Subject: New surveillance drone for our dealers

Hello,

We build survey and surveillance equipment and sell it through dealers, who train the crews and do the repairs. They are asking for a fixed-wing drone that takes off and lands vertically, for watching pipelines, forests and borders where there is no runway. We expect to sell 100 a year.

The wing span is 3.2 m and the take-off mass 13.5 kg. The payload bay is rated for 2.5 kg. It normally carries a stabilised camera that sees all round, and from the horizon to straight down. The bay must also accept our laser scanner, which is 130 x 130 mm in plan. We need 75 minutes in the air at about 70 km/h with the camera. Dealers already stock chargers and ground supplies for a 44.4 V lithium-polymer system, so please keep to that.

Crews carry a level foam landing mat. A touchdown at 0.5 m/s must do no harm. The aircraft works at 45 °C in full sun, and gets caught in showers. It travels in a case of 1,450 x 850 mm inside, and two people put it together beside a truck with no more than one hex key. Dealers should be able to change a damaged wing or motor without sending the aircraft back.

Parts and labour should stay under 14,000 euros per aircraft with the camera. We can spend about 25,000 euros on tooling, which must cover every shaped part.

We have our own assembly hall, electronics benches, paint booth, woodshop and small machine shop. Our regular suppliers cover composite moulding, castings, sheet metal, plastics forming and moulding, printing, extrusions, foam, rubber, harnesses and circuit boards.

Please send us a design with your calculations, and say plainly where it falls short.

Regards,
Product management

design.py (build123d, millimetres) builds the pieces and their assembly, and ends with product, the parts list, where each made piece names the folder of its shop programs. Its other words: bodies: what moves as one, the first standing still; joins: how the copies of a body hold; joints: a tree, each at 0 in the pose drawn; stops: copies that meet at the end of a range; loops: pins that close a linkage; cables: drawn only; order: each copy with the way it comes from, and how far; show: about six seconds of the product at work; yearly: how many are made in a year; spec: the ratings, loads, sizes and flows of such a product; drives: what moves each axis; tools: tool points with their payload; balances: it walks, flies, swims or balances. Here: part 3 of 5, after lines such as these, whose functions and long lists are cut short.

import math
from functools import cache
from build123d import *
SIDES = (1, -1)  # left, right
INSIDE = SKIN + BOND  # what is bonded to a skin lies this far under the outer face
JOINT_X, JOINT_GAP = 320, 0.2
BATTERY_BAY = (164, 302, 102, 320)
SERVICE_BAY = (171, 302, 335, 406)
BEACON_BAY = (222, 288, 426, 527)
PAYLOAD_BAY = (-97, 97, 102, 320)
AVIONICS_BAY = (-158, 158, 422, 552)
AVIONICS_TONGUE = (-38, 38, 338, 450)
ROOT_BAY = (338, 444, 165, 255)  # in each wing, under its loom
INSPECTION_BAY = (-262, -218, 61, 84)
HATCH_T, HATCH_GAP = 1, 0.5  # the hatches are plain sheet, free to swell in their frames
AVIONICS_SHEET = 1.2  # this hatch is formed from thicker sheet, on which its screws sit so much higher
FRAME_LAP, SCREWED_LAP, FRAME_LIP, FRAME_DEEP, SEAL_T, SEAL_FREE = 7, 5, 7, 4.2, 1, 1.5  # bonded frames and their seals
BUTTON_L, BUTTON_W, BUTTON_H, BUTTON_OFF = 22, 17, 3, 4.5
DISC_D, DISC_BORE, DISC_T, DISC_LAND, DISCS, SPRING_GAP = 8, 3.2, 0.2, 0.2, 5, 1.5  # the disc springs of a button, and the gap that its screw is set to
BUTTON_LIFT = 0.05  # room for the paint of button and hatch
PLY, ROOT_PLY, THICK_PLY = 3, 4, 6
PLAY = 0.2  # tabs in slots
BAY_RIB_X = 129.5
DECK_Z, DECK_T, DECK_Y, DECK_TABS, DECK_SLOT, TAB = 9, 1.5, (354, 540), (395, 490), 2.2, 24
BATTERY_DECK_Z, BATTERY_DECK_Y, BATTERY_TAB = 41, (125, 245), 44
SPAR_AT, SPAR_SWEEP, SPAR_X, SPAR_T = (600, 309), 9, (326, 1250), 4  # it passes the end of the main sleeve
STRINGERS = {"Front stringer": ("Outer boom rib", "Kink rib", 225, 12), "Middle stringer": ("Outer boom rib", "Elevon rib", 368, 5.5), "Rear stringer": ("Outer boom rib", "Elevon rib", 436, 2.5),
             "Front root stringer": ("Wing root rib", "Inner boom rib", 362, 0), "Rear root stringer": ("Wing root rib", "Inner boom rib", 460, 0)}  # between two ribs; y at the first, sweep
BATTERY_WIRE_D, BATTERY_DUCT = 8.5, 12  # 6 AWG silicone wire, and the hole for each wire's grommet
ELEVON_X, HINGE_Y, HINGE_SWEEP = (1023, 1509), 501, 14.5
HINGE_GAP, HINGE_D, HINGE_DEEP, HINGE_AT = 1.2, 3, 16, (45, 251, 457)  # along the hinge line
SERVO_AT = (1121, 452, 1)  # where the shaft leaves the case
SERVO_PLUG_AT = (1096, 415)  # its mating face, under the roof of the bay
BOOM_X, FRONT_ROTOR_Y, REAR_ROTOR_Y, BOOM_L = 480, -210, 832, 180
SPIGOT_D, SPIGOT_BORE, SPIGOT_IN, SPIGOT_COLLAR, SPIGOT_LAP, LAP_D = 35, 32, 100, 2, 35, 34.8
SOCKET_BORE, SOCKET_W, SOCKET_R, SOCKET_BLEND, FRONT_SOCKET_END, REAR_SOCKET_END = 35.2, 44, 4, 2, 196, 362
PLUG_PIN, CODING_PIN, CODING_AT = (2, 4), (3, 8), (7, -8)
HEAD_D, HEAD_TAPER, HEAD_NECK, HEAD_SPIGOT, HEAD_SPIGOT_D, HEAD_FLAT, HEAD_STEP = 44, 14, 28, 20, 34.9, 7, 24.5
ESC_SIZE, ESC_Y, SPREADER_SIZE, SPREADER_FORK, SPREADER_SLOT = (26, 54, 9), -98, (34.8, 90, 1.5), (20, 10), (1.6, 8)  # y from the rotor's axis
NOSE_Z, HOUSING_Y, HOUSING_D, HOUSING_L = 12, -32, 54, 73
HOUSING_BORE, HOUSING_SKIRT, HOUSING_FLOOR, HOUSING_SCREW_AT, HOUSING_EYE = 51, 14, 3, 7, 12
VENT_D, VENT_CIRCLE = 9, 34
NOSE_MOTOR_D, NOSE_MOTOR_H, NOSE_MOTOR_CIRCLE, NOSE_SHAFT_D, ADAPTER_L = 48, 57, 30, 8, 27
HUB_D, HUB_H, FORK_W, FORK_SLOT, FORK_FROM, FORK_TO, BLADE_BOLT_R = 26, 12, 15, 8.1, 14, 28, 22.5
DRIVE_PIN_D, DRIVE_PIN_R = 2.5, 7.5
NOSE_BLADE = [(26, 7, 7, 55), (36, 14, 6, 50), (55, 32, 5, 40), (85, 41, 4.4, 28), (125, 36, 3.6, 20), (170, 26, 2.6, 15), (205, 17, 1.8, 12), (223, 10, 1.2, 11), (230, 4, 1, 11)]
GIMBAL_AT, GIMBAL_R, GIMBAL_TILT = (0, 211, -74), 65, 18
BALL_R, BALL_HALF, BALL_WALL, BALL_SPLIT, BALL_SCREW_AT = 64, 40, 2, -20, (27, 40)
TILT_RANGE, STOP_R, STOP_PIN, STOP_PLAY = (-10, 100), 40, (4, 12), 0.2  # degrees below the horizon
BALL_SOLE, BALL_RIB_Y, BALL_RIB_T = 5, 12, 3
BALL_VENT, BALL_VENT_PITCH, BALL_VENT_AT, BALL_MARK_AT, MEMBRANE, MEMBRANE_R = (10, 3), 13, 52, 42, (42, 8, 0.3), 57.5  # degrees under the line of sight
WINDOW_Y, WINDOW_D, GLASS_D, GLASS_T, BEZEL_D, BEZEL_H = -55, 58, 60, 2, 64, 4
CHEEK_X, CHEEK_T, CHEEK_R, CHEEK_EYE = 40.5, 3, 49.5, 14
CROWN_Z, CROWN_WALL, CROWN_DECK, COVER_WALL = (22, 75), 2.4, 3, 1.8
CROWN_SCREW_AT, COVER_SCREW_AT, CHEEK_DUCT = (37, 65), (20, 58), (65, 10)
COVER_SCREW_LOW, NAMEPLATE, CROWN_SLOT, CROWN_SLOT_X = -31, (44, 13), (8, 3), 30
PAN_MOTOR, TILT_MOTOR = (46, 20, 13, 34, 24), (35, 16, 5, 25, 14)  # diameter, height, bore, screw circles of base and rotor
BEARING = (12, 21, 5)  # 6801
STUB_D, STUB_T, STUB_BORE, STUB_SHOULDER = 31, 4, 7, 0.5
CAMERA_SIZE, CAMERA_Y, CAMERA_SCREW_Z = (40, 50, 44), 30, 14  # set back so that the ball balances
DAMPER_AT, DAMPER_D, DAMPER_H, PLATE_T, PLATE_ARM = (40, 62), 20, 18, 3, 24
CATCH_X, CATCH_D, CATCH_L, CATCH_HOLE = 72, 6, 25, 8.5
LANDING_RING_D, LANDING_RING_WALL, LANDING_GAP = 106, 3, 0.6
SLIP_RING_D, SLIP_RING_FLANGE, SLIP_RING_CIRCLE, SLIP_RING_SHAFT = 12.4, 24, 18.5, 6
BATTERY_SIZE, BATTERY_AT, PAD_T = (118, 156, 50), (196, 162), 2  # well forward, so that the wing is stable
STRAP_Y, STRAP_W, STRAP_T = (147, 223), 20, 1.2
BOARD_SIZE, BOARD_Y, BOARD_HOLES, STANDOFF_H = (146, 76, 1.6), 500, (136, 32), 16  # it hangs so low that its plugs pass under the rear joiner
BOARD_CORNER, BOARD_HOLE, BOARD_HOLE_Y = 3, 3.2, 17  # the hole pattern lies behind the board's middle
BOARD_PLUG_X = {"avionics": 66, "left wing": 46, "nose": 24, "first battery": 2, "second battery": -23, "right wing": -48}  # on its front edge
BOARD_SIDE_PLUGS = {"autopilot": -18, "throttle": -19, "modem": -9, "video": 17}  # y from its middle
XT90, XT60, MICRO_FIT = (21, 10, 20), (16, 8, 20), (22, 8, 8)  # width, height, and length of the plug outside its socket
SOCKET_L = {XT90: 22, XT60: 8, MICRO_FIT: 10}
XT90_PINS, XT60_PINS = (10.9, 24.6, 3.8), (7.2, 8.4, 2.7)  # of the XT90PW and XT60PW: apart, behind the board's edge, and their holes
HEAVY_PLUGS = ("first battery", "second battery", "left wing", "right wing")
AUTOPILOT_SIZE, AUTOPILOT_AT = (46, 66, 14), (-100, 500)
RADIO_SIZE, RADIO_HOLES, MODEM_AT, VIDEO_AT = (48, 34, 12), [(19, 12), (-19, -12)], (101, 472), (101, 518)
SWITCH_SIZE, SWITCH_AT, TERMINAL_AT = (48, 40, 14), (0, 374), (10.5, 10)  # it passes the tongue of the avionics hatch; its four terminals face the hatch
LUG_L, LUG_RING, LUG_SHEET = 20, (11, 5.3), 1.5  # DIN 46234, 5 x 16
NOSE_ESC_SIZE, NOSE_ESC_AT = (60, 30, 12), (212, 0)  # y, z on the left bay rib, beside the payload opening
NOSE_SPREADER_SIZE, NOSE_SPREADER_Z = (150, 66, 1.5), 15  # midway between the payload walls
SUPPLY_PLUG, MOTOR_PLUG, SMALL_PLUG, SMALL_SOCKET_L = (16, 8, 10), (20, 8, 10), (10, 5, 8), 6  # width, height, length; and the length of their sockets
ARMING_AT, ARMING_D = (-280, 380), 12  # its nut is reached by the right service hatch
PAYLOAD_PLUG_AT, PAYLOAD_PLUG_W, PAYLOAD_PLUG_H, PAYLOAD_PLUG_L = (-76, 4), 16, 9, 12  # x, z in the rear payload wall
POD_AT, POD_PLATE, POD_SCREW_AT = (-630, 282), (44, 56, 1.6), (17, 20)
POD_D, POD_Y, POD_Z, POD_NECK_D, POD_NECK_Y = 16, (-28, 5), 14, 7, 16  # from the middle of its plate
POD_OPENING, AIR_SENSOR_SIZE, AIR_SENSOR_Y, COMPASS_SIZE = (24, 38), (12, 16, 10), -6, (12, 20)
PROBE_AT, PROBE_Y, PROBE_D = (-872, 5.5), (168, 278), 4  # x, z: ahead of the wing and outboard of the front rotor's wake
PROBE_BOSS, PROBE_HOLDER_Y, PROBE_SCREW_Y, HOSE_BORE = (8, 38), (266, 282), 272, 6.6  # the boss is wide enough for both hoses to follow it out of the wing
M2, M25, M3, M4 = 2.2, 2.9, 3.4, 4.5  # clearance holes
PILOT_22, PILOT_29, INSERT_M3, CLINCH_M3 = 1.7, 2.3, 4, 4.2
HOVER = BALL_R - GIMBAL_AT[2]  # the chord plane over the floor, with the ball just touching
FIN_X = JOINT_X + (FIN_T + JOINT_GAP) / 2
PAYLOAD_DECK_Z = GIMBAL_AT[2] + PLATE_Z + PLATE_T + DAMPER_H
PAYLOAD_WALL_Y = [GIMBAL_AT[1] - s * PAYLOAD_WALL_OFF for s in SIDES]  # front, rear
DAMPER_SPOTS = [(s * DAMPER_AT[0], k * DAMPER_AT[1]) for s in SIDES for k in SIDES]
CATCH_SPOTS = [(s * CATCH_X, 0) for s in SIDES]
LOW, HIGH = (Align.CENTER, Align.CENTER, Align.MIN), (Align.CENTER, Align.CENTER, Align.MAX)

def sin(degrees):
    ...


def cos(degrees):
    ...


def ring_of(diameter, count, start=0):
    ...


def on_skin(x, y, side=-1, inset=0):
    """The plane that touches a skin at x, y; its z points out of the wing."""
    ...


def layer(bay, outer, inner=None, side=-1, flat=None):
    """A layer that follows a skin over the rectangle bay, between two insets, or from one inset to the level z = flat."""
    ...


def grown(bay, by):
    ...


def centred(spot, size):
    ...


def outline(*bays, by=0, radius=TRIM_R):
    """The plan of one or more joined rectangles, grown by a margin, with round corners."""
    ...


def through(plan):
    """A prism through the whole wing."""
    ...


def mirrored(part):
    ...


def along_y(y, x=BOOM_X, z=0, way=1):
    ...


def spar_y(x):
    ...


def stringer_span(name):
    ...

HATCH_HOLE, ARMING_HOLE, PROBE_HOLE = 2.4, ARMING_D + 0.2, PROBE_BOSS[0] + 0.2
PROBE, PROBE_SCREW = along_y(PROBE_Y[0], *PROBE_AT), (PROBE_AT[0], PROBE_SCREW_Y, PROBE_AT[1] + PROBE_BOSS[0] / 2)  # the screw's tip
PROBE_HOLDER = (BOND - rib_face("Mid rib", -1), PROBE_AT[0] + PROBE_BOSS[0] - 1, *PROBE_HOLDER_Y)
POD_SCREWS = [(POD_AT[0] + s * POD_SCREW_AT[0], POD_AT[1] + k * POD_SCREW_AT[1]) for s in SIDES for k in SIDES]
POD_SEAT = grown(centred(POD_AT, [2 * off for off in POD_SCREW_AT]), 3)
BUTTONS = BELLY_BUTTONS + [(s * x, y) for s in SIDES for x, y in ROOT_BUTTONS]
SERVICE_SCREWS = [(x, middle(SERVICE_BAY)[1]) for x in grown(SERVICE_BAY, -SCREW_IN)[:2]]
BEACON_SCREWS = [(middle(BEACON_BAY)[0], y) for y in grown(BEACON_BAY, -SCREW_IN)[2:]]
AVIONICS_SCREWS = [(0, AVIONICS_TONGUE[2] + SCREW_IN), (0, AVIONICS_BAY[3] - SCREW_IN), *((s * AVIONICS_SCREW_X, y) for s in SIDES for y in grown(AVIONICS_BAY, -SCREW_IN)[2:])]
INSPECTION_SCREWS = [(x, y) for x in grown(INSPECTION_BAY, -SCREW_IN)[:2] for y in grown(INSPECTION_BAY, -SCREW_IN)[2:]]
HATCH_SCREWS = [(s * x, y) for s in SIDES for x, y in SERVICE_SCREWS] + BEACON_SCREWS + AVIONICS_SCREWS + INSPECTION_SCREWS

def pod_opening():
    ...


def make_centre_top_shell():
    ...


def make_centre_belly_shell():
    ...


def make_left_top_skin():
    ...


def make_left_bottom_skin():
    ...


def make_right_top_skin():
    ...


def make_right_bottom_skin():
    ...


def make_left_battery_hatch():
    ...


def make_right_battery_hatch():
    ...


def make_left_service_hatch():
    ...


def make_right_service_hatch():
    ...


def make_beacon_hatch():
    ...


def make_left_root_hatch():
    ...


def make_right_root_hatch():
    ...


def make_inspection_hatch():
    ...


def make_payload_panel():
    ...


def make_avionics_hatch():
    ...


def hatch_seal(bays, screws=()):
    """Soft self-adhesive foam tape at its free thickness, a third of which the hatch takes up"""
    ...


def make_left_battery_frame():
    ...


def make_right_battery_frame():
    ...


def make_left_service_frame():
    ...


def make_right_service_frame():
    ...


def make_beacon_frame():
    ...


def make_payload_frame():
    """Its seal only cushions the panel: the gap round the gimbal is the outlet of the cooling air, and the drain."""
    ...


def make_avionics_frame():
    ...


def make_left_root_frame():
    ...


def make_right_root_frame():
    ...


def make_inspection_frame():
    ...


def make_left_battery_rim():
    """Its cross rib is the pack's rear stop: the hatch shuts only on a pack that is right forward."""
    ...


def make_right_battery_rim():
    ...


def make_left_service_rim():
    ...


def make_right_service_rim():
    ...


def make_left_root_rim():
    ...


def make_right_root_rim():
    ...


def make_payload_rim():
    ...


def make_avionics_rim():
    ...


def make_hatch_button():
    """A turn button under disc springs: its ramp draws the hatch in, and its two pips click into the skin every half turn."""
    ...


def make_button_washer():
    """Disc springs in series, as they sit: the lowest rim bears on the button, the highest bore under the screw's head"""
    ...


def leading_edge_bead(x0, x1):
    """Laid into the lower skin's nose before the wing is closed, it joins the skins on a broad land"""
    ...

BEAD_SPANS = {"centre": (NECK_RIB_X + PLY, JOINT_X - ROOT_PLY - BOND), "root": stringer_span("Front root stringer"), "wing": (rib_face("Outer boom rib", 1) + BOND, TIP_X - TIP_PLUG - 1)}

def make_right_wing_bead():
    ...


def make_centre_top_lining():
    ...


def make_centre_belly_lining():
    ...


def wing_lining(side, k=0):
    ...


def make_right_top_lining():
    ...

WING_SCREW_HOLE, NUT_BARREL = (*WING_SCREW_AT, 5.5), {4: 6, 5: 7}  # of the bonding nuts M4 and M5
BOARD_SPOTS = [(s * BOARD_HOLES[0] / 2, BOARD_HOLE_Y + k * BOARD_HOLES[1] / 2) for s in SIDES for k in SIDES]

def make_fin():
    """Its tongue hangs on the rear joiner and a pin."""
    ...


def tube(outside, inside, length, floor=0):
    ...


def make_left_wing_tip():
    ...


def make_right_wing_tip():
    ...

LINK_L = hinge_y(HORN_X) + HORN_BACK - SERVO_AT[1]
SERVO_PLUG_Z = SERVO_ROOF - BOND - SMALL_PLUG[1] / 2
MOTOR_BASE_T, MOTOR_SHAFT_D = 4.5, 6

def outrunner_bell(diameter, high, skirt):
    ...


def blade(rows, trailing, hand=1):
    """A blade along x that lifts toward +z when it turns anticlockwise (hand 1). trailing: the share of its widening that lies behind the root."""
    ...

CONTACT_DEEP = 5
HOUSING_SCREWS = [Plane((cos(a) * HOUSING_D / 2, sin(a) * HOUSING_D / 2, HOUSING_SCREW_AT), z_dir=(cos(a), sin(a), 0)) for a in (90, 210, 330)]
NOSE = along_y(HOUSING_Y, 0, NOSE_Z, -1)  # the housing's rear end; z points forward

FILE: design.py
NOSE_MOTOR_SCREWS, VENTS = ring_of(NOSE_MOTOR_CIRCLE, 4, 45), ring_of(VENT_CIRCLE, 4)
FIREWALL = HOUSING_SKIRT + HOUSING_FLOOR


def make_motor_housing():
    """Its floor is the firewall; cooling air runs through the motor, the vents and the neck, and leaves by the gap round the gimbal."""
    with BuildPart() as housing:
        Cylinder(HOUSING_D / 2, HOUSING_L, align=LOW)
        chamfer(housing.edges().filter_by(GeomType.CIRCLE), 0.4)
        Cylinder(HOUSING_BORE / 2, HOUSING_SKIRT, align=LOW, mode=Mode.SUBTRACT)
        with Locations((0, 0, FIREWALL)):
            Cylinder(HOUSING_BORE / 2, HOUSING_L, align=LOW, mode=Mode.SUBTRACT)
        Hole(HOUSING_EYE / 2)
        with Locations(*NOSE_MOTOR_SCREWS):
            Hole(M4 / 2)
        with Locations(*VENTS):
            Hole(VENT_D / 2)
        with Locations(*HOUSING_SCREWS):
            Hole(M3 / 2, 4)
    return housing.part


HUB_SEAT = NOSE_MOTOR_H + ADAPTER_L
SHAFT_L = 25


def make_nose_motor_bell():
    """With the propeller adapter: a collar with a drive pin, and a shaft that ends in M8."""
    with BuildPart() as bell:
        add(outrunner_bell(NOSE_MOTOR_D, NOSE_MOTOR_H, MOTOR_BASE_T + 1))
        with BuildSketch(Plane.XZ):
            Polygon((0, NOSE_MOTOR_H), (11, NOSE_MOTOR_H), (11, NOSE_MOTOR_H + 4), (7, NOSE_MOTOR_H + 9), (7, HUB_SEAT - 9), (10.5, HUB_SEAT - 5), (10.5, HUB_SEAT),
                    (NOSE_SHAFT_D / 2, HUB_SEAT), (NOSE_SHAFT_D / 2, HUB_SEAT + SHAFT_L - 0.7), (NOSE_SHAFT_D / 2 - 0.7, HUB_SEAT + SHAFT_L), (0, HUB_SEAT + SHAFT_L), align=None)
        revolve(axis=Axis.Z)
        with Locations((-DRIVE_PIN_R, 0, HUB_SEAT)):
            Cylinder(DRIVE_PIN_D / 2, 3, align=LOW)
    return bell.part


HUB_CORNER, HUB_BORE, DRIVE_PIN_HOLE, BLADE_BOLT_HOLE = 3.2, NOSE_SHAFT_D + 0.1, DRIVE_PIN_D + 0.1, 3.1
BLADE_ANGLES = (0, 120, 240)


def hub_plan():
    with BuildSketch() as plan:
        Circle(HUB_D / 2)
        with PolarLocations(FORK_TO / 2, 3):
            Rectangle(FORK_TO, FORK_W)
        fillet([v for v in plan.vertices() if Vector(v).length < HUB_D / 2 + 1 and Vector(v).length > 1], HUB_CORNER)
        with PolarLocations(FORK_FROM + 10, 3):
            RectangleRounded(20, FORK_SLOT, HUB_CORNER, mode=Mode.SUBTRACT)
    return plan.sketch


def bolt_plane(angle, across=0):
    return Plane((BLADE_BOLT_R * cos(angle) - across * sin(angle), BLADE_BOLT_R * sin(angle) + across * cos(angle), HUB_H / 2), z_dir=(-sin(angle), cos(angle), 0))


def make_nose_hub():
    with BuildPart() as hub:
        extrude(hub_plan(), amount=HUB_H)
        Hole(HUB_BORE / 2)
        with Locations((-DRIVE_PIN_R, 0)):
            Hole(DRIVE_PIN_HOLE / 2)
        with Locations(*(bolt_plane(angle) for angle in BLADE_ANGLES)):
            Cylinder(BLADE_BOLT_HOLE / 2, FORK_W, mode=Mode.SUBTRACT)
    return hub.part


def make_nose_blade():
    with BuildPart() as part:
        add(blade(NOSE_BLADE, 0.6))
        with BuildSketch(Plane.XZ):
            with Locations((BLADE_BOLT_R + 1.5, 0)):
                SlotOverall(13, 10)
        extrude(amount=FORK_SLOT / 2 - 0.02, both=True)
        with Locations((BLADE_BOLT_R, 0, 0)):
            Cylinder(BLADE_BOLT_HOLE / 2, FORK_W, rotation=(90, 0, 0), mode=Mode.SUBTRACT)
    return part.part

# ---------------------------------------------------------------- gimbal

# The aircraft lands on the ball, turned up against its stop. The load runs by the ball's rib and the tilt bearings into the cheeks; the crown's deck gives,
# the yoke meets the landing ring, which spares the pan bearings, and after 2 mm the pan plate meets four buffers under the payload deck: 1.0 kN at 0.5 m/s and 17 kg.
RING_SCREWS, RING_H = ring_of(LANDING_RING_D - 7, 4, 45), PAN_MOTOR[1] - LANDING_GAP
PAN_LEAD_AT = (0, -PAN_MOTOR[3] / 2)
STOP_AT = (-STOP_R * sin(sum(TILT_RANGE) / 2), -STOP_R * cos(sum(TILT_RANGE) / 2))  # y, z on the ball: straight down in the middle of its range
STOP_X = CHEEK_X + CHEEK_T - STOP_PLAY - STOP_PIN[1]
PAN_BASE_SCREWS, PAN_ROTOR_SCREWS = ring_of(PAN_MOTOR[3], 3, 90), ring_of(PAN_MOTOR[4], 3, 90)
TILT_BASE_SCREWS, TILT_ROTOR_SCREWS = ring_of(TILT_MOTOR[3], 3, 90), ring_of(TILT_MOTOR[4], 3, 90)
SLIP_RING_SCREWS = ring_of(SLIP_RING_CIRCLE, 2)
TILT_FACE = CHEEK_X - TILT_MOTOR[1]
BEARING_X = CHEEK_X - STUB_T - STUB_SHOULDER


def across(x, way=1):
    """A plane square to the tilt axis; its y is the gimbal's z."""
    return Plane((x, 0, 0), x_dir=(0, way, 0), z_dir=(way, 0, 0))


def make_landing_ring():
    """It hangs from the pan plate round the pan motor, just clear of the yoke, and keeps spray off the motor too"""
    with BuildPart() as ring:
        add(tube(LANDING_RING_D, LANDING_RING_D - 2 * LANDING_RING_WALL, RING_H))
        with Locations(*((x, y, RING_H) for x, y in RING_SCREWS)):
            Cylinder(3.4, 11, align=HIGH)
            Hole(PILOT_29 / 2, 8)
    return ring.part


def make_pan_plate():
    """It hangs under the dampers; two shoulder screws pass freely through it, and catch it if a damper's bond fails."""
    with BuildPart() as plate:
        with BuildSketch():
            Circle(LANDING_RING_D / 2 + 1)
            for x, y in DAMPER_SPOTS[:2]:
                SlotCenterToCenter(2 * math.hypot(x, y), PLATE_ARM, rotation=math.degrees(math.atan2(y, x)))
            SlotCenterToCenter(2 * CATCH_X, 2 * CATCH_HOLE)
            for spots, diameter in (([(0, 0)], SLIP_RING_D + 0.4), (DAMPER_SPOTS, M4), (CATCH_SPOTS, CATCH_HOLE), (PAN_BASE_SCREWS, M25), (SLIP_RING_SCREWS, 2), (RING_SCREWS, 3.2),
                                    ([PAN_LEAD_AT], 6), (ring_of(74, 4), 20)):
                with Locations(*spots):
                    Circle(diameter / 2, mode=Mode.SUBTRACT)
        extrude(amount=PLATE_T)
    return plate.part


def gimbal_motor_base(motor):
    diameter, high, bore, circle, _ = motor
    with BuildPart() as base:
        Cylinder(diameter / 2, 5, align=LOW)
        Cylinder(diameter / 2 - 2.5, high - 5, align=LOW)
        Hole(bore / 2 + 1.53)
        with Locations(*ring_of(circle, 3, 90)):
            Hole(1.25, 4.5)
    return base.part


def gimbal_motor_rotor(motor):
    diameter, high, bore, _, circle = motor
    with BuildPart() as rotor:
        with Locations((0, 0, high)):
            Cylinder(diameter / 2, high - 5.5, align=HIGH)
        Cylinder(diameter / 2 - 2.2, high - 4.9, align=LOW, mode=Mode.SUBTRACT)
        with Locations((0, 0, high)):
            Cylinder(bore / 2 + 1.5, high - 0.5, align=HIGH)  # hollow shaft
            Hole(bore / 2)
            with Locations(*ring_of(circle, 3, 90)):
                Hole(1.25, 4.5)
    return rotor.part


SLIP_RING_L = 17


def make_slip_ring_body():
    with BuildPart() as body:
        Cylinder(SLIP_RING_FLANGE / 2, 2, align=LOW)
        Cylinder(SLIP_RING_D / 2, SLIP_RING_L, align=HIGH)
        with Locations(*SLIP_RING_SCREWS):
            Hole(M2 / 2)
        Cylinder(SLIP_RING_SHAFT / 2 + 0.03, SLIP_RING_L, align=HIGH, mode=Mode.SUBTRACT)
    return body.part


def make_slip_ring_rotor():
    with BuildPart() as rotor:
        with Locations((0, 0, -0.1)):
            Cylinder(SLIP_RING_SHAFT / 2, PLATE_T + PAN_MOTOR[1] + 2, align=HIGH)
    return rotor.part


def make_gimbal_crown():
    """The top of the yoke: a deck under the pan motor, and the brow ahead of and behind the ball."""
    z0, z1 = CROWN_Z
    with BuildPart() as crown:
        with BuildSketch(Plane.XY.offset(z0)):
            Circle(GIMBAL_R)
            Rectangle(2 * CHEEK_X, 2 * GIMBAL_R + 2, mode=Mode.INTERSECT)
        extrude(amount=z1 - z0)
        Cylinder(GIMBAL_R - CROWN_WALL, z1 - CROWN_DECK, align=LOW, mode=Mode.SUBTRACT)
        for s in SIDES:
            with BuildSketch(across(s * CHEEK_X, s)):
                with Locations((0, CROWN_SCREW_AT[1] + 2)), GridLocations(2 * CROWN_SCREW_AT[0], 0, 2, 1):
                    RectangleRounded(9, 13, 3)
            extrude(amount=-10)
            with Locations(across(s * CHEEK_X, s)), Locations((0, CROWN_SCREW_AT[1])), GridLocations(2 * CROWN_SCREW_AT[0], 0, 2, 1):
                Hole(INSERT_M3 / 2, 7)
        Hole(SLIP_RING_SHAFT / 2 + 0.1)
        with Locations(*((x, y, z1) for x, y in PAN_ROTOR_SCREWS)):
            Hole(M25 / 2, CROWN_DECK + 1)
        with BuildSketch(Plane.XZ.offset(GIMBAL_R)):  # the nameplate's recess, and a shallow slot on each side of it
            with Locations((0, z0 + 13)):
                RectangleRounded(*NAMEPLATE, 2)
                with GridLocations(2 * CROWN_SLOT_X, 0, 2, 1):
                    SlotOverall(*CROWN_SLOT, rotation=90)
        plate = extrude(amount=-12, mode=Mode.PRIVATE)
        add(plate - Solid.make_cylinder(GIMBAL_R - 0.8, z1), mode=Mode.SUBTRACT)
    return crown.part


CROWN_SCREWS = [(s * CROWN_SCREW_AT[0], CROWN_SCREW_AT[1]) for s in SIDES]
COVER_SCREWS = [*((s * COVER_SCREW_AT[0], COVER_SCREW_AT[1]) for s in SIDES), (0, COVER_SCREW_LOW)]


def make_cheek_plate():
    """The bright-edged side of the yoke; one carries the tilt motor, the other the stub."""
    with BuildPart() as cheek:
        with BuildSketch():
            Circle(CHEEK_R)
            Rectangle(2 * CHEEK_R, CROWN_Z[1], align=(Align.CENTER, Align.MIN))
            for spots, diameter in ((CROWN_SCREWS, M3), (COVER_SCREWS, 3), (TILT_BASE_SCREWS, M25)):
                with Locations(*spots):
                    Circle(diameter / 2, mode=Mode.SUBTRACT)
            Circle(CHEEK_EYE / 2, mode=Mode.SUBTRACT)
            with Locations((0, CHEEK_DUCT[0])):
                Circle(CHEEK_DUCT[1] / 2, mode=Mode.SUBTRACT)
            sweep = TILT_RANGE[1] - TILT_RANGE[0] - 2 * math.degrees(STOP_PLAY / STOP_R)
            with BuildLine(mode=Mode.PRIVATE):
                track = CenterArc((0, 0), STOP_R, 270 - sweep / 2, sweep)
            SlotArc(track, STOP_PIN[0] + 2 * STOP_PLAY, mode=Mode.SUBTRACT)  # its ends are the tilt stops
        extrude(amount=CHEEK_T)
    return cheek.part


COVER_X, COVER_SEAT = CHEEK_X + CHEEK_T, 5


def make_cheek_cover():
    with BuildPart() as cover:
        for wall, mode in ((0, Mode.ADD), (COVER_WALL, Mode.SUBTRACT)):
            r = GIMBAL_R - wall
            with BuildSketch(Plane.YZ):
                with BuildLine():
                    RadiusArc((0, -r), (-r, 0), r)
                    Polyline((-r, 0), (-r, CROWN_Z[1] - wall), (0, CROWN_Z[1] - wall), (0, -r))
                make_face()
            revolve(axis=Axis.Z, revolution_arc=180, mode=mode)
        split(bisect_by=across(COVER_X))
        for y, z in COVER_SCREWS:
            post = Solid.make_cylinder(4.8, 15.8, Plane((COVER_X, y, z), z_dir=(1, 0, 0)))
            add(post if z > 0 else post & Solid.make_sphere(GIMBAL_R - COVER_WALL / 2))
            with Locations(across(COVER_X)), Locations((y, z)):
                Cylinder(M3 / 2, 30, align=LOW, mode=Mode.SUBTRACT)
                with Locations((0, 0, COVER_SEAT)):
                    Cylinder(3.1, 30, align=LOW, mode=Mode.SUBTRACT)
    return cover.part


def ball_shell():
    with BuildPart() as shell:
        for wall, mode in ((0, Mode.ADD), (BALL_WALL, Mode.SUBTRACT)):
            with BuildSketch(Plane.XZ):
                Circle(BALL_R - wall)
                Rectangle(2 * (BALL_HALF - wall), BALL_R, align=(Align.CENTER, Align.MAX), mode=Mode.INTERSECT)
            revolve(axis=Axis.X, mode=mode)
    return shell.part


BALL_SCREWS = [(s * BALL_SCREW_AT[0], k * BALL_SCREW_AT[1]) for s in SIDES for k in SIDES]
BALL_SEAT, CAMERA_SEAT = 3, 3
BEARING_SEAT = (BEARING[1] + 0.04, BALL_HALF - BEARING_X + BEARING[2])  # bore and depth for the bonded outer ring of a 6801


def ball_posts(spots, y, way, radius):
    """Posts along y from the level y out into the ball's wall."""
    with BuildPart() as posts:
        with Locations(*(along_y(y, x, z, way) for x, z in spots)):
            Cylinder(radius, 2 * BALL_R, align=LOW)
        Sphere(BALL_R - BALL_WALL / 2, mode=Mode.INTERSECT)
    return posts.part


def make_ball_back():
    """It looks along -y. The tilt motor lies in its left side, the bearing in its right."""
    camera_screws = [(0, s * CAMERA_SCREW_Z) for s in SIDES]
    with BuildPart() as ball:
        add(ball_shell())
        with BuildPart():  # the sole that it lands on, and the rib from there to both hubs
            with Locations((0, 0, -BALL_R / 2)):
                Box(2 * BALL_HALF - BALL_WALL, BALL_R + BALL_SOLE, BALL_R, align=HIGH)
            Sphere(BALL_R - BALL_SOLE, mode=Mode.SUBTRACT)
            with BuildSketch(along_y(BALL_RIB_Y, 0)):
                Rectangle(2 * BALL_HALF - BALL_WALL, 2 * BALL_R)
                RectangleRounded(CAMERA_SIZE[0] + 3, CAMERA_SIZE[2] + 3, 3, mode=Mode.SUBTRACT)
            extrude(amount=BALL_RIB_T)
            Sphere(BALL_R - BALL_WALL / 2, mode=Mode.INTERSECT)
        split(bisect_by=along_y(BALL_SPLIT, 0))
        with Locations(across(BALL_HALF)):
            Cylinder(-BALL_SPLIT - 0.2, BALL_HALF - TILT_FACE + BALL_WALL, align=HIGH)
            Cylinder(TILT_MOTOR[0] / 2 + 0.6, BALL_HALF - TILT_FACE, align=HIGH, mode=Mode.SUBTRACT)
            with Locations(*TILT_ROTOR_SCREWS):
                Hole(M25 / 2, 20)
        with Locations(across(-BALL_HALF, -1)):
            Cylinder(STUB_D / 2 + 3, BALL_HALF - BEARING_X + BEARING[2] + 1.5, align=HIGH)
            Hole(STUB_D / 2 + 0.8, BALL_HALF - BEARING_X)
            Hole(BEARING_SEAT[0] / 2, BEARING_SEAT[1])
            Hole(BEARING[1] / 2 - 1, 20)
        for spots, y, seat, radius, hole in ((BALL_SCREWS, BALL_SPLIT, BALL_SEAT, 4.6, 3.2), (camera_screws, CAMERA_Y, CAMERA_SEAT, 4.4, M25)):
            add(ball_posts(spots, y, 1, radius))
            with Locations(*(along_y(y, x, z) for x, z in spots)):
                Cylinder(hole / 2, BALL_R, align=LOW, mode=Mode.SUBTRACT)
                with Locations((0, 0, seat)):
                    Cylinder(radius - 1.5, 2 * BALL_R, align=LOW, mode=Mode.SUBTRACT)
    return ball.part


BEZEL_Y = WINDOW_Y + BEZEL_H - 0.5
STOP_PINS = [Plane((s * STOP_X, *STOP_AT), z_dir=(s, 0, 0)) for s in SIDES]


def under_sight(degrees, radius):
    """A plane square to a ray so far under the line of sight; z points out of the ball."""
    ray = Vector(0, -cos(degrees), -sin(degrees))
    return Plane(ray * radius, (1, 0, 0), ray)


def make_ball_front():
    with BuildPart() as ball:
        add(ball_shell())
        split(bisect_by=along_y(BALL_SPLIT, 0, way=-1))
        add(ball_posts([(0, 0)], BEZEL_Y + 2.5, -1, BEZEL_D / 2 + 2.5))  # the window's seat
        add(ball_posts(BALL_SCREWS, BALL_SPLIT, -1, 3.6))
        with Locations(along_y(BEZEL_Y, 0, way=-1)):
            Cylinder(BEZEL_D / 2 + 0.3, 20, align=LOW, mode=Mode.SUBTRACT)
            Hole(WINDOW_D / 2 - 1, 10)
        with Locations(*(along_y(BALL_SPLIT, x, z) for x, z in BALL_SCREWS)):
            Hole(PILOT_29 / 2, 8)
        with Locations(*STOP_PINS):
            with Locations((0, 0, -2)):
                Cylinder(4.5, BALL_HALF - STOP_X + 1, align=LOW)
            Cylinder((STOP_PIN[0] + PLAY) / 2, STOP_PIN[1], align=LOW, mode=Mode.SUBTRACT)
        with BuildPart():  # the membrane's flat
            with Locations(under_sight(BALL_VENT_AT, MEMBRANE_R)):
                Box(MEMBRANE[0] + 1, MEMBRANE[1] + 1, 10, align=LOW)
            Sphere(BALL_R - BALL_WALL / 2, mode=Mode.INTERSECT)
        with Locations(under_sight(BALL_VENT_AT, MEMBRANE_R)), GridLocations(BALL_VENT_PITCH, 0, 3, 1):
            Box(*BALL_VENT, 10, align=LOW, mode=Mode.SUBTRACT)  # vents under the window
        with BuildSketch(under_sight(BALL_MARK_AT, BALL_R - 0.9)):  # the shallow slot between window and vents
            SlotOverall(16, 2.5)
        extrude(amount=2, mode=Mode.SUBTRACT)
    return ball.part


GLASS_SEAT = (GLASS_D + 0.6, GLASS_T + 0.1)


def make_bezel():
    with BuildPart() as ring:
        Cylinder(BEZEL_D / 2, BEZEL_H, align=LOW)
        chamfer(ring.edges().group_by(Axis.Z)[-1], 0.5)
        Hole(WINDOW_D / 2)
        Cylinder(GLASS_SEAT[0] / 2, GLASS_SEAT[1], align=LOW, mode=Mode.SUBTRACT)
    return ring.part


STUB_PILOT, STUB_PILOT_D, STUB_END = 2.5, CHEEK_EYE - PLAY, STUB_T + STUB_SHOULDER + BEARING[2]
JOURNAL_D, STUB_COLLAR = BEARING[0] - 0.04, 14.4  # bonded seat and inner-ring shoulder of a 6801 bearing


def make_tilt_stub():
    """Hollow, for the camera's lead; z runs from the cheek into the ball."""
    with BuildPart() as stub:
        with BuildSketch(Plane.XZ):
            end, pilot, journal = STUB_END, STUB_PILOT_D / 2, JOURNAL_D / 2
            Polygon((STUB_BORE / 2, -STUB_PILOT), (pilot - 0.4, -STUB_PILOT), (pilot, 0.4 - STUB_PILOT), (pilot, 0), (STUB_D / 2, 0), (STUB_D / 2, STUB_T), (STUB_COLLAR / 2, STUB_T),
                    (STUB_COLLAR / 2, STUB_T + STUB_SHOULDER), (journal, STUB_T + STUB_SHOULDER), (journal, end - 0.4), (journal - 0.4, end), (STUB_BORE / 2, end), align=None)
        revolve(axis=Axis.Z)
        with Locations(*TILT_BASE_SCREWS):
            Hole(1.25)  # M2.5
    return stub.part


def make_camera():
    with BuildPart() as camera:
        with Locations((0, CAMERA_Y - CAMERA_SIZE[1] / 2, 0)):
            Box(*CAMERA_SIZE)
        chamfer(camera.edges().filter_by(Axis.Y), 3)
        with Locations(along_y(CAMERA_Y - CAMERA_SIZE[1], 0, way=-1)):
            Cylinder(19, 12, align=LOW)
        with Locations(along_y(CAMERA_Y - CAMERA_SIZE[1] - 12, 0, way=-1)):
            Hole(16, 1.5)
        with Locations(*(along_y(CAMERA_Y, 0, s * CAMERA_SCREW_Z) for s in SIDES)):
            Hole(1.25, 4.5)
    return camera.part


# ---------------------------------------------------------------- batteries and electronics


def unit(size, radius=2):
    """A cased or shrink-wrapped module, standing on z = 0."""
    with BuildPart() as case:
        Box(*size, align=LOW)
        fillet(case.edges().filter_by(Axis.Z), radius)
    return case.part


def pad(size):
    return unit((*size[:2], PAD_T), 3)


BATTERY_PAD = (BATTERY_SIZE[0] - 4, BATTERY_DECK_Y[1] - BATTERY_DECK_Y[0])


def make_battery_pad():
    return pad(BATTERY_PAD)


def make_autopilot_pad():
    return pad(AUTOPILOT_SIZE)


def make_radio():
    """It is screwed to the deck by its metal base."""
    with BuildPart() as radio:
        add(unit(RADIO_SIZE))
        with Locations(*RADIO_HOLES):
            Hole(M3 / 2)
    return radio.part


TERMINALS, TERMINAL_DEEP = [(s * TERMINAL_AT[0], k * TERMINAL_AT[1]) for s in SIDES for k in SIDES], 8


def make_battery_switch():
    with BuildPart() as switch:
        add(unit(SWITCH_SIZE))
        with Locations(*((x, y, SWITCH_SIZE[2]) for x, y in TERMINALS)):
            Hole(2.5, TERMINAL_DEEP)  # M5
    return switch.part


def make_lug():
    """A crimped ring terminal; its barrel points along x."""
    with BuildPart() as lug:
        with BuildSketch():
            Circle(LUG_RING[0] / 2)
            Rectangle(LUG_L / 2 + 1, 6, align=(Align.MIN, Align.CENTER))
            Circle(LUG_RING[1] / 2, mode=Mode.SUBTRACT)
        extrude(amount=LUG_SHEET)
        with Locations(Plane((LUG_L, 0, BATTERY_WIRE_D / 2), z_dir=(1, 0, 0))):
            Cylinder(4.1, LUG_L / 2, align=HIGH)
            Hole(2.7, LUG_L / 2 - 1)
    return lug.part


def make_battery_strap():
    size = (BATTERY_SIZE[0], BATTERY_SIZE[2] + PAD_T + PLY)
    with BuildPart() as strap:
        with BuildSketch(Plane.XZ):
            RectangleRounded(size[0] + 2 * STRAP_T, size[1] + 2 * STRAP_T, STRAP_T)
            Rectangle(*size, mode=Mode.SUBTRACT)
        extrude(amount=STRAP_W / 2, both=True)
    return strap.part


def make_power_board():
    with BuildPart() as board:
        with BuildSketch():
            RectangleRounded(*BOARD_SIZE[:2], BOARD_CORNER)
            with Locations(*BOARD_SPOTS):
                Circle(BOARD_HOLE / 2, mode=Mode.SUBTRACT)
            with Locations((BOARD_SIZE[0] / 2 - 4.6, BOARD_SIDE_PLUGS["autopilot"])), GridLocations(0, 13.7, 1, 2):
                Circle(1.5, mode=Mode.SUBTRACT)  # pegs of a 14-way Micro-Fit 3.0 header
            with Locations((-BOARD_PLUG_X["avionics"], 4.58 - BOARD_SIZE[1] / 2)):
                Circle(1.5, mode=Mode.SUBTRACT)  # and of a 2-way one
            for names, (apart, back, diameter) in ((HEAVY_PLUGS, XT90_PINS), (["nose"], XT60_PINS)):
                with Locations(*((-BOARD_PLUG_X[name], back - BOARD_SIZE[1] / 2) for name in names)), GridLocations(apart, 0, 2, 1):
                    Circle(diameter / 2, mode=Mode.SUBTRACT)
        extrude(amount=BOARD_SIZE[2])
    return board.part


def connector(width, high, length):
    """A keyed plug or socket; z runs from its mating face to its leads."""
    with BuildPart() as part:
        with BuildSketch():
            RectangleRounded(width, high, 2)
        extrude(amount=length)
        with GridLocations(width / 2, 0, 2, 1):
            Hole(min(2.2, 0.3 * high), CONTACT_DEEP)
    return part.part


def small_socket(plug):
    return connector(*plug[:2], SMALL_SOCKET_L)


def make_arming_switch():
    with BuildPart() as switch:
        Cylinder(ARMING_D / 2 + 1.5, 1.5, align=LOW)
        Cylinder(ARMING_D / 2 - 1.5, 3, align=LOW)
        Cylinder(ARMING_D / 2, 14, align=HIGH)
    return switch.part


POD_FLOAT, POD_BEND, POD_DUCT = 0.05, POD_Z - 2, 3


def make_probe_pod():
    """Its plate is the air sensor's hatch; its swan neck holds the compass away from the motor leads."""
    base = on_skin(*POD_AT, 1)
    with BuildPart(mode=Mode.PRIVATE) as nacelle:
        with Locations(along_y(POD_Y[0], 0, POD_Z)):
            Cylinder(POD_D / 2, POD_Y[1] - POD_Y[0], align=LOW)
        fillet(nacelle.edges().group_by(Axis.Y)[-1], 4)
        chamfer(nacelle.edges().group_by(Axis.Y)[0], 0.6)

    def neck(diameter, start, end):
        with BuildPart() as swept:
            with BuildLine(Plane.YZ):
                FilletPolyline((POD_NECK_Y, start), (POD_NECK_Y, POD_Z), (end, POD_Z), radius=POD_BEND)
            with BuildSketch(Plane.XY.offset(start)):
                with Locations((0, POD_NECK_Y)):
                    Circle(diameter / 2)
            sweep()
        return base * swept.part

    with BuildPart() as pod:
        add(layer(grown(centred(POD_AT, POD_PLATE), 2), -POD_FLOAT - POD_PLATE[2], -POD_FLOAT, side=1))
        add(through(outline(centred(POD_AT, POD_PLATE), radius=SOCKET_R)), mode=Mode.INTERSECT)
        add([neck(POD_NECK_D, POD_PLATE[2] / 3, 0), base * nacelle.part])
        add(neck(POD_DUCT, -2, POD_Y[0] + 1), mode=Mode.SUBTRACT)  # the compass's lead
        with Locations(base), Locations(along_y(POD_Y[0], 0, POD_Z, -1)):
            Hole((COMPASS_SIZE[0] + 2 * PLAY) / 2, COMPASS_SIZE[1])
        with Locations(*(on_skin(*spot, 1) for spot in POD_SCREWS)):
            Cylinder(HATCH_HOLE / 2, 8, mode=Mode.SUBTRACT)
    return pod.part


def make_pod_seat():
    """Bonded under the skin round the pod's opening, it takes the pod's screws"""
    with BuildPart() as seat:
        add(layer(grown(POD_SEAT, 2), INSIDE, FRAME_DEEP, side=1))
        add(through(outline(POD_SEAT, radius=2)), mode=Mode.INTERSECT)
        add(through(pod_opening()), mode=Mode.SUBTRACT)
        for spot in POD_SCREWS:
            with Locations(on_skin(*spot, 1, 2.6)):
                Cylinder(2.3, 4.4, align=HIGH)
            with Locations(on_skin(*spot, 1)):
                Cylinder(PILOT_22 / 2, 5.8, align=HIGH, mode=Mode.SUBTRACT)
    return seat.part


def make_probe():
    """Its two nipples are sunk in the back of its boss."""
    with BuildPart() as probe:
        Cylinder(PROBE_D / 2, PROBE_Y[1] - PROBE_Y[0], align=LOW)
        with Locations((0, 0, PROBE_Y[1] - PROBE_Y[0])):
            Cylinder(PROBE_BOSS[0] / 2, PROBE_BOSS[1], align=HIGH)
        chamfer([edge for edge in probe.edges().filter_by(GeomType.CIRCLE) if edge.radius > PROBE_D / 2 or edge.center().Z < 1], 0.5)
        Hole(0.8, 10)
    return probe.part


PROBE_INSERT_Z = PROBE_SCREW[2] + 4.4


def make_probe_holder():
    """Bonded to the mid rib and the top skin. With its set screw undone the probe draws out forward, and its hoses follow on their loop."""
    with BuildPart() as holder:
        add(layer(PROBE_HOLDER, INSIDE, side=1, flat=PROBE_AT[1] - PROBE_HOLE / 2 - 2.5))
        with Locations(PROBE):
            Cylinder(PROBE_HOLE / 2, PROBE_Y[1] - PROBE_Y[0], align=LOW, mode=Mode.SUBTRACT)
            Cylinder(HOSE_BORE / 2, PROBE_HOLDER_Y[1] - PROBE_Y[0], align=LOW, mode=Mode.SUBTRACT)
        with Locations(along_y(PROBE_HOLDER_Y[0], *PROBE_AT)):
            Cone(PROBE_HOLE / 2 + 0.6, PROBE_HOLE / 2, 0.6, align=LOW, mode=Mode.SUBTRACT)
        with Locations((*PROBE_SCREW[:2], PROBE_AT[1])):
            Cylinder(INSERT_M3 / 2, 20, align=LOW, mode=Mode.SUBTRACT)
    return holder.part


# ---------------------------------------------------------------- standard parts


def screw(kind, d, length):
    """ISO4762 cap and ISO7380 button screws, and pan-head tapping screws."""
    across_head, high, key = {"cap": {2: (3.8, 2, 1.5), 2.5: (4.5, 2.5, 2), 3: (5.5, 3, 2.5), 4: (7, 4, 3), 5: (8.5, 5, 4)}, "button": {2.5: (4.7, 1.4, 1.5), 3: (5.7, 1.65, 2), 4: (7.6, 2.2, 2.5)},
                              "tapping": {2.2: (4.2, 1.8, 1.4), 2.9: (5.5, 2.4, 1.8)}}[kind][d]
    r = across_head / 2
    point = (0.1 * d, -length), (d / 2, 0.8 * d - length)
    head = [(d / 2, 0), (r, 0), *([(r, 0.9 * high), (r - 0.1 * high, high)] if kind == "cap" else [(r, 0.2 * high), (0.85 * r, 0.6 * high), (0.5 * r, high)])]
    with BuildPart() as part:
        with BuildSketch(Plane.XZ):
            Polygon((0, -length), *(point if kind == "tapping" else [(0.38 * d, -length), (d / 2, 0.12 * d - length)]), *head, (0, high), align=None)
        revolve(axis=Axis.Z)
        with BuildSketch(Plane.XY.offset(high)):
            RegularPolygon(key / 2, 6, major_radius=False)
        extrude(amount=-0.55 * high, mode=Mode.SUBTRACT)
    return part.part


def make_set_screw():
    """ISO 4026, M3 x 6; z = 0 is its top."""
    with BuildPart() as part:
        Cylinder(1.5, 6, align=HIGH)
        chamfer(part.edges().group_by(Axis.Z)[0], 0.36)
        with BuildSketch():
            RegularPolygon(0.75, 6, major_radius=False)
        extrude(amount=-2.3, mode=Mode.SUBTRACT)
    return part.part


def nut(d, flats, hexagon, high=0):
    with BuildPart() as part:
        with BuildSketch():
            RegularPolygon(flats / 2, 6, major_radius=False)
        extrude(amount=hexagon)
        if high:
            Cylinder(0.46 * flats, high, align=LOW)  # the nylon ring
        Hole(d / 2)
    return part.part


def insert(d, length):
    with BuildPart() as part:
        Cylinder(d / 2 + 0.5, length, align=HIGH)
        Hole(d / 2)
    return part.part


def make_standoff():
    with BuildPart() as part:
        add(nut(3, 5.5, STANDOFF_H))
        Cylinder(1.5, 6, align=HIGH)
        Cylinder(2, STANDOFF_H - 6, align=LOW)
    return part.part


def make_wing_screw():
    with BuildPart() as part:
        with Locations((0, 0, 11.5)):
            Cylinder(10, 4, align=HIGH)
            with PolarLocations(10.2, 24):
                Hole(0.6)  # knurl
        Cylinder(5, 9, align=LOW)
        Cylinder(2.5, 16, align=HIGH)
    return part.part


def bonding_nut(d, sheet):
    with BuildPart() as part:
        Cylinder(1.8 * d, d, align=LOW)
        Cylinder(NUT_BARREL[d] / 2, sheet - PLAY, align=HIGH)
        Hole(d / 2)
    return part.part


def make_clinch_nut():
    with BuildPart() as part:
        Cylinder(3.15, 1.5, align=LOW)
        Cylinder(CLINCH_M3 / 2, 0.9, align=HIGH)
        Hole(1.5)
    return part.part


def make_catch_screw():
    """ISO 7379; z = 0 is its shoulder."""
    with BuildPart() as part:
        with Locations((0, 0, CATCH_L)):
            Cylinder(5, 4.5, align=LOW)
        Cylinder(CATCH_D / 2, CATCH_L, align=LOW)
        Cylinder(2.5, 9.5, align=HIGH)
        with BuildSketch(Plane.XY.offset(CATCH_L + 4.5)):
            RegularPolygon(1.5, 6, major_radius=False)
        extrude(amount=-2.4, mode=Mode.SUBTRACT)
    return part.part


def make_damper():
    """A thin silicone barrel between two metal ends; the air in it is pumped through a small hole."""
    neck, foot, cap, wall = 6, 2, 6.5, 1
    with BuildPart() as part:
        Cylinder(neck, DAMPER_H, align=LOW)
        with Locations((0, 0, (foot + DAMPER_H - cap) / 2)):
            for less, mode in ((0, Mode.ADD), (wall, Mode.SUBTRACT)):
                with BuildSketch(Plane.XZ.shift_origin((0, 0, (foot + DAMPER_H - cap) / 2)), mode=Mode.PRIVATE) as barrel:
                    SlotOverall(DAMPER_D - 2 * less, DAMPER_H - cap - foot + 2 * (wall - less))
                    split(bisect_by=Plane.YZ)
                revolve(barrel.sketch, Axis.Z, mode=mode)
            Cylinder(0.4, DAMPER_D, rotation=(0, 90, 0), align=LOW, mode=Mode.SUBTRACT)
        Cylinder(2, 10, align=HIGH)
        with Locations((0, 0, DAMPER_H)):
            Hole(2, 5.5)
    return part.part


def grommet(hole, sheet):
    with BuildPart() as part:
        with Locations((0, 0, -1.5), (0, 0, sheet)):
            Cylinder(hole / 2 + 1, 1.5, align=LOW)
        Cylinder(hole / 2, sheet, align=LOW)
        Hole(hole / 2 - 1.5)
    return part.part


def disc(diameter, high):
    with BuildPart() as part:
        Cylinder(diameter / 2, high, align=LOW)
    return part.part


# ---------------------------------------------------------------- places

AIR = Location((0, 0, HOVER))
FLIP = Rotation(0, 180, 0)
BOOMS = [(s, y) for y in (FRONT_ROTOR_Y, REAR_ROTOR_Y) for s in SIDES]  # front left, front right, rear left, rear right
BOOM_NAMES = ["front left", "front right", "rear left", "rear right"]
ROTOR_ANGLES = [45, 135, 123, 53]
ANTICLOCKWISE, CLOCKWISE = (0, 3), (1, 2)  # two of the four propellers are mirrored so that the torques cancel
PLUG_FACE_X, WING_PLUG_L = JOINT_X + JOINT_GAP / 2, 14
PAYLOAD_PLUG_Y = PAYLOAD_WALL_Y[1] - PAYLOAD_PLUG_L / 2
BOARD_FRONT, BOARD_FACE = BOARD_Y - BOARD_SIZE[1] / 2, DECK_Z - STANDOFF_H - BOARD_SIZE[2]


def up(z):
    return Location((0, 0, z))


def at(plane):
    return AIR * Location(plane)


def place(s, origin, x_dir=(1, 0, 0), z_dir=(0, 0, 1)):
    """A place on the left (s = 1), or its mirror image on the right."""
    return at(Plane(*((s * v[0], v[1], v[2]) for v in (origin, x_dir, z_dir))))


def spanwise(s, x, y, z, way=1):
    return place(s, (x, y, z), (0, 1, 0), (way, 0, 0))


def ribs_at(x):
    return [at(Plane.YZ.offset(s * x)) for s in SIDES]


def webs_at(x, y, sweep):
    return [at(Plane((s * x, y, 0), (s * cos(sweep), sin(sweep), 0), (sin(sweep), -s * cos(sweep), 0))) for s in SIDES]


def hung(x, y, z=DECK_Z):
    return AIR * Location((x, y, z)) * FLIP


def on(base, spots, z=0, turn=Location()):
    return [base * Location((x, y, z)) * turn for x, y in spots]


booms = [AIR * Location((s * BOOM_X, y, 0), (0, 0, 180 * (y < 0))) for s, y in BOOMS]
rotors = [AIR * Location((s * BOOM_X, y, HEAD_FLAT), (0, 0, angle)) for (s, y), angle in zip(BOOMS, ROTOR_ANGLES)]
nose = at(NOSE)
nose_rotor = nose * Location((0, 0, FIREWALL), (0, 0, 90))
hub = nose_rotor * up(HUB_SEAT)
elevons = [place(s, (ELEVON_X[0], HINGE_Y, 0), (cos(HINGE_SWEEP), sin(HINGE_SWEEP), 0), (0, 0, s)) for s in SIDES]
hinges = [flap * Location((along, 0, 0)) for flap in elevons for along in HINGE_AT]
link_ends = [(s, SERVO_AT[1] + back) for s in SIDES for back in (0, LINK_L)]

buttons = [at(on_skin(x, y, inset=-BUTTON_LIFT)) * Rotation(0, 0, 180 * (y < GIMBAL_AT[1])) for x, y in BUTTONS]
gimbal = AIR * Location(GIMBAL_AT)
ball = gimbal * Rotation(GIMBAL_TILT, 0, 0)
cheeks = [gimbal * Location(across(s * CHEEK_X, s)) for s in SIDES]
bearing = Location(across(-BEARING_X))
board = hung(0, BOARD_Y, DECK_Z - STANDOFF_H)
spars_at = webs_at(SPAR_X[0], spar_y(SPAR_X[0]), SPAR_SWEEP)
pod, arming = at(on_skin(*POD_AT, 1)), at(on_skin(*ARMING_AT, 1))
payload_plug = at(along_y(PAYLOAD_PLUG_Y, *PAYLOAD_PLUG_AT))
autopilot_plug = spanwise(-1, BOARD_SIZE[0] / 2, BOARD_Y + BOARD_SIDE_PLUGS["autopilot"], BOARD_FACE - MICRO_FIT[1] / 2)
payload_deck = AIR * Location((*GIMBAL_AT[:2], PAYLOAD_DECK_Z))
boom_plugs = [b * Location(along_y(-BOOM_L - SPIGOT_IN, 0)) for b in booms]
coding = [half * Location(((1 if k in ANTICLOCKWISE else -1) * CODING_AT[0], CODING_AT[1], CONTACT_DEEP - CODING_PIN[1])) for k, plug in enumerate(boom_plugs) for half in (plug, plug * FLIP)]
hatch_screws = [at(on_skin(*spot, inset=HATCH_T - AVIONICS_SHEET if spot in AVIONICS_SCREWS else 0)) for spot in HATCH_SCREWS]
pod_screws = [at(on_skin(*spot, 1, -POD_FLOAT - POD_PLATE[2])) for spot in POD_SCREWS]
lift_controllers = [b * Location((0, ESC_Y, SPREADER_SIZE[2] / 2)) for b in booms]
nose_spreader = spanwise(1, BAY_RIB_X - PLY / 2, GIMBAL_AT[1], NOSE_SPREADER_Z, -1)
NOSE_ESC_SEAT = BAY_RIB_X - PLY / 2 - NOSE_SPREADER_SIZE[2]
nose_controller = spanwise(1, NOSE_ESC_SEAT, *NOSE_ESC_AT, -1)
servo_plugs = [spanwise(s, *SERVO_PLUG_AT, SERVO_PLUG_Z) for s in SIDES]
arming_plug = spanwise(-1, SWITCH_SIZE[0] / 2 + SMALL_SOCKET_L, SWITCH_AT[1], DECK_Z - SWITCH_SIZE[2] / 2)
lugs = [place(math.copysign(1, x), (abs(x), SWITCH_AT[1] + y, DECK_Z - SWITCH_SIZE[2]), z_dir=(0, 0, -1)) for x, y in TERMINALS]


def controller_ends(way):
    """The mating faces at one end of the four lift controllers and the nose controller; way 1 is the motor's end."""
    lift = Location(along_y(way * (ESC_SIZE[1] / 2 + SMALL_SOCKET_L), 0, ESC_SIZE[2] / 2, way))
    front = Location(Plane((-way * (NOSE_ESC_SIZE[0] / 2 + SMALL_SOCKET_L), 0, NOSE_ESC_SIZE[2] / 2), (0, 1, 0), (-way, 0, 0)))
    return [*(controller * lift for controller in lift_controllers), nose_controller * front]


def crosswise(y):
    return at(along_y(y, 0, way=-1))


def board_plug(name, size):
    return at(along_y(BOARD_FRONT, BOARD_PLUG_X[name], BOARD_FACE - size[1] / 2, -1))


def board_socket(size):
    return connector(*size[:2], SOCKET_L[size])


def stringers_at(name):
    return webs_at(stringer_span(name)[0], *STRINGERS[name][2:])


def each(places, piece):
    return [spot * piece for spot in places]


if __name__ == "__main__":
    short_tapping, gimbal_screw, m3_insert = screw("tapping", 2.2, 6.5), screw("button", 2.5, 6), insert(3, 4)
    assembly = Compound(children=[
        AIR * make_centre_belly_shell(),  # Centre belly shell-1
        AIR * make_centre_top_shell(),  # Centre top shell-1
        AIR * make_left_top_skin(),  # Left top skin-1
        AIR * make_left_bottom_skin(),  # Left bottom skin-1
        AIR * make_right_top_skin(),  # Right top skin-1
        AIR * make_right_bottom_skin(),  # Right bottom skin-1
        AIR * make_centre_belly_lining(),  # Centre belly lining-1
        AIR * make_centre_top_lining(),  # Centre top lining-1
        AIR * wing_lining(1),  # Left top lining-1
        AIR * wing_lining(-1),  # Left bottom lining-1
        AIR * wing_lining(-1, 1),  # Left root lining-1
        AIR * make_right_top_lining(),  # Right top lining-1
        AIR * mirrored(wing_lining(-1)),  # Right bottom lining-1
        AIR * mirrored(wing_lining(-1, 1)),  # Right root lining-1
        AIR * make_left_wing_tip(),  # Left wing tip-1
        AIR * make_right_wing_tip(),  # Right wing tip-1
        *each(ribs_at(FIN_X), make_fin()),  # Fin
        AIR * make_left_battery_hatch(),  # Left battery hatch-1
        AIR * make_right_battery_hatch(),  # Right battery hatch-1
        AIR * make_left_service_hatch(),  # Left service hatch-1
        AIR * make_right_service_hatch(),  # Right service hatch-1
        AIR * make_beacon_hatch(),  # Beacon hatch-1
        AIR * make_payload_panel(),  # Payload panel-1
        AIR * make_avionics_hatch(),  # Avionics hatch-1
        AIR * make_left_root_hatch(),  # Left root hatch-1
        AIR * make_right_root_hatch(),  # Right root hatch-1
        AIR * make_inspection_hatch(),  # Inspection hatch-1
        AIR * make_left_battery_rim(),  # Left battery rim-1
        AIR * make_right_battery_rim(),  # Right battery rim-1
        AIR * make_left_service_rim(),  # Left service rim-1
        AIR * make_right_service_rim(),  # Right service rim-1
        AIR * make_left_root_rim(),  # Left root rim-1
        AIR * make_right_root_rim(),  # Right root rim-1
        AIR * make_payload_rim(),  # Payload rim-1
        AIR * make_avionics_rim(),  # Avionics rim-1
        AIR * make_left_battery_frame(),  # Left battery frame-1
        AIR * make_right_battery_frame(),  # Right battery frame-1
        AIR * make_left_service_frame(),  # Left service frame-1
        AIR * make_right_service_frame(),  # Right service frame-1
        AIR * make_beacon_frame(),  # Beacon frame-1
        AIR * make_payload_frame(),  # Payload frame-1
        AIR * make_avionics_frame(),  # Avionics frame-1
        AIR * make_left_root_frame(),  # Left root frame-1
        AIR * make_right_root_frame(),  # Right root frame-1
        AIR * make_inspection_frame(),  # Inspection frame-1
        AIR * hatch_seal([BATTERY_BAY]),  # Left battery seal-1
        AIR * mirrored(hatch_seal([BATTERY_BAY])),  # Right battery seal-1
        AIR * hatch_seal([SERVICE_BAY], SERVICE_SCREWS),  # Left service seal-1
        AIR * mirrored(hatch_seal([SERVICE_BAY], SERVICE_SCREWS)),  # Right service seal-1
        AIR * hatch_seal([BEACON_BAY], BEACON_SCREWS),  # Beacon seal-1
        AIR * hatch_seal([PAYLOAD_BAY]),  # Payload seal-1
        AIR * hatch_seal([AVIONICS_BAY, AVIONICS_TONGUE], AVIONICS_SCREWS),  # Avionics seal-1
        AIR * hatch_seal([ROOT_BAY]),  # Left root seal-1
        AIR * mirrored(hatch_seal([ROOT_BAY])),  # Right root seal-1
        AIR * hatch_seal([INSPECTION_BAY], INSPECTION_SCREWS),  # Inspection seal-1
        *each(buttons, make_hatch_button()),  # Hatch button
        *each([b * up(BUTTON_H) for b in buttons], make_button_washer()),  # Button washer
        *each([b * up(BUTTON_H + SPRING_GAP) for b in buttons], screw("button", 3, 10)),  # Button screw
        *each([b * up(-BUTTON_LIFT - INSIDE - 0.2) for b in buttons], m3_insert),  # Button insert
        *each(hatch_screws, short_tapping),  # Hatch screw
        AIR * leading_edge_bead(*BEAD_SPANS["centre"]),  # Left centre bead-1
        AIR * mirrored(leading_edge_bead(*BEAD_SPANS["centre"])),  # Right centre bead-1
        AIR * leading_edge_bead(*BEAD_SPANS["root"]),  # Left root bead-1
        AIR * mirrored(leading_edge_bead(*BEAD_SPANS["root"])),  # Right root bead-1
        AIR * leading_edge_bead(*BEAD_SPANS["wing"]),  # Left wing bead-1
        AIR * make_right_wing_bead(),  # Right wing bead-1
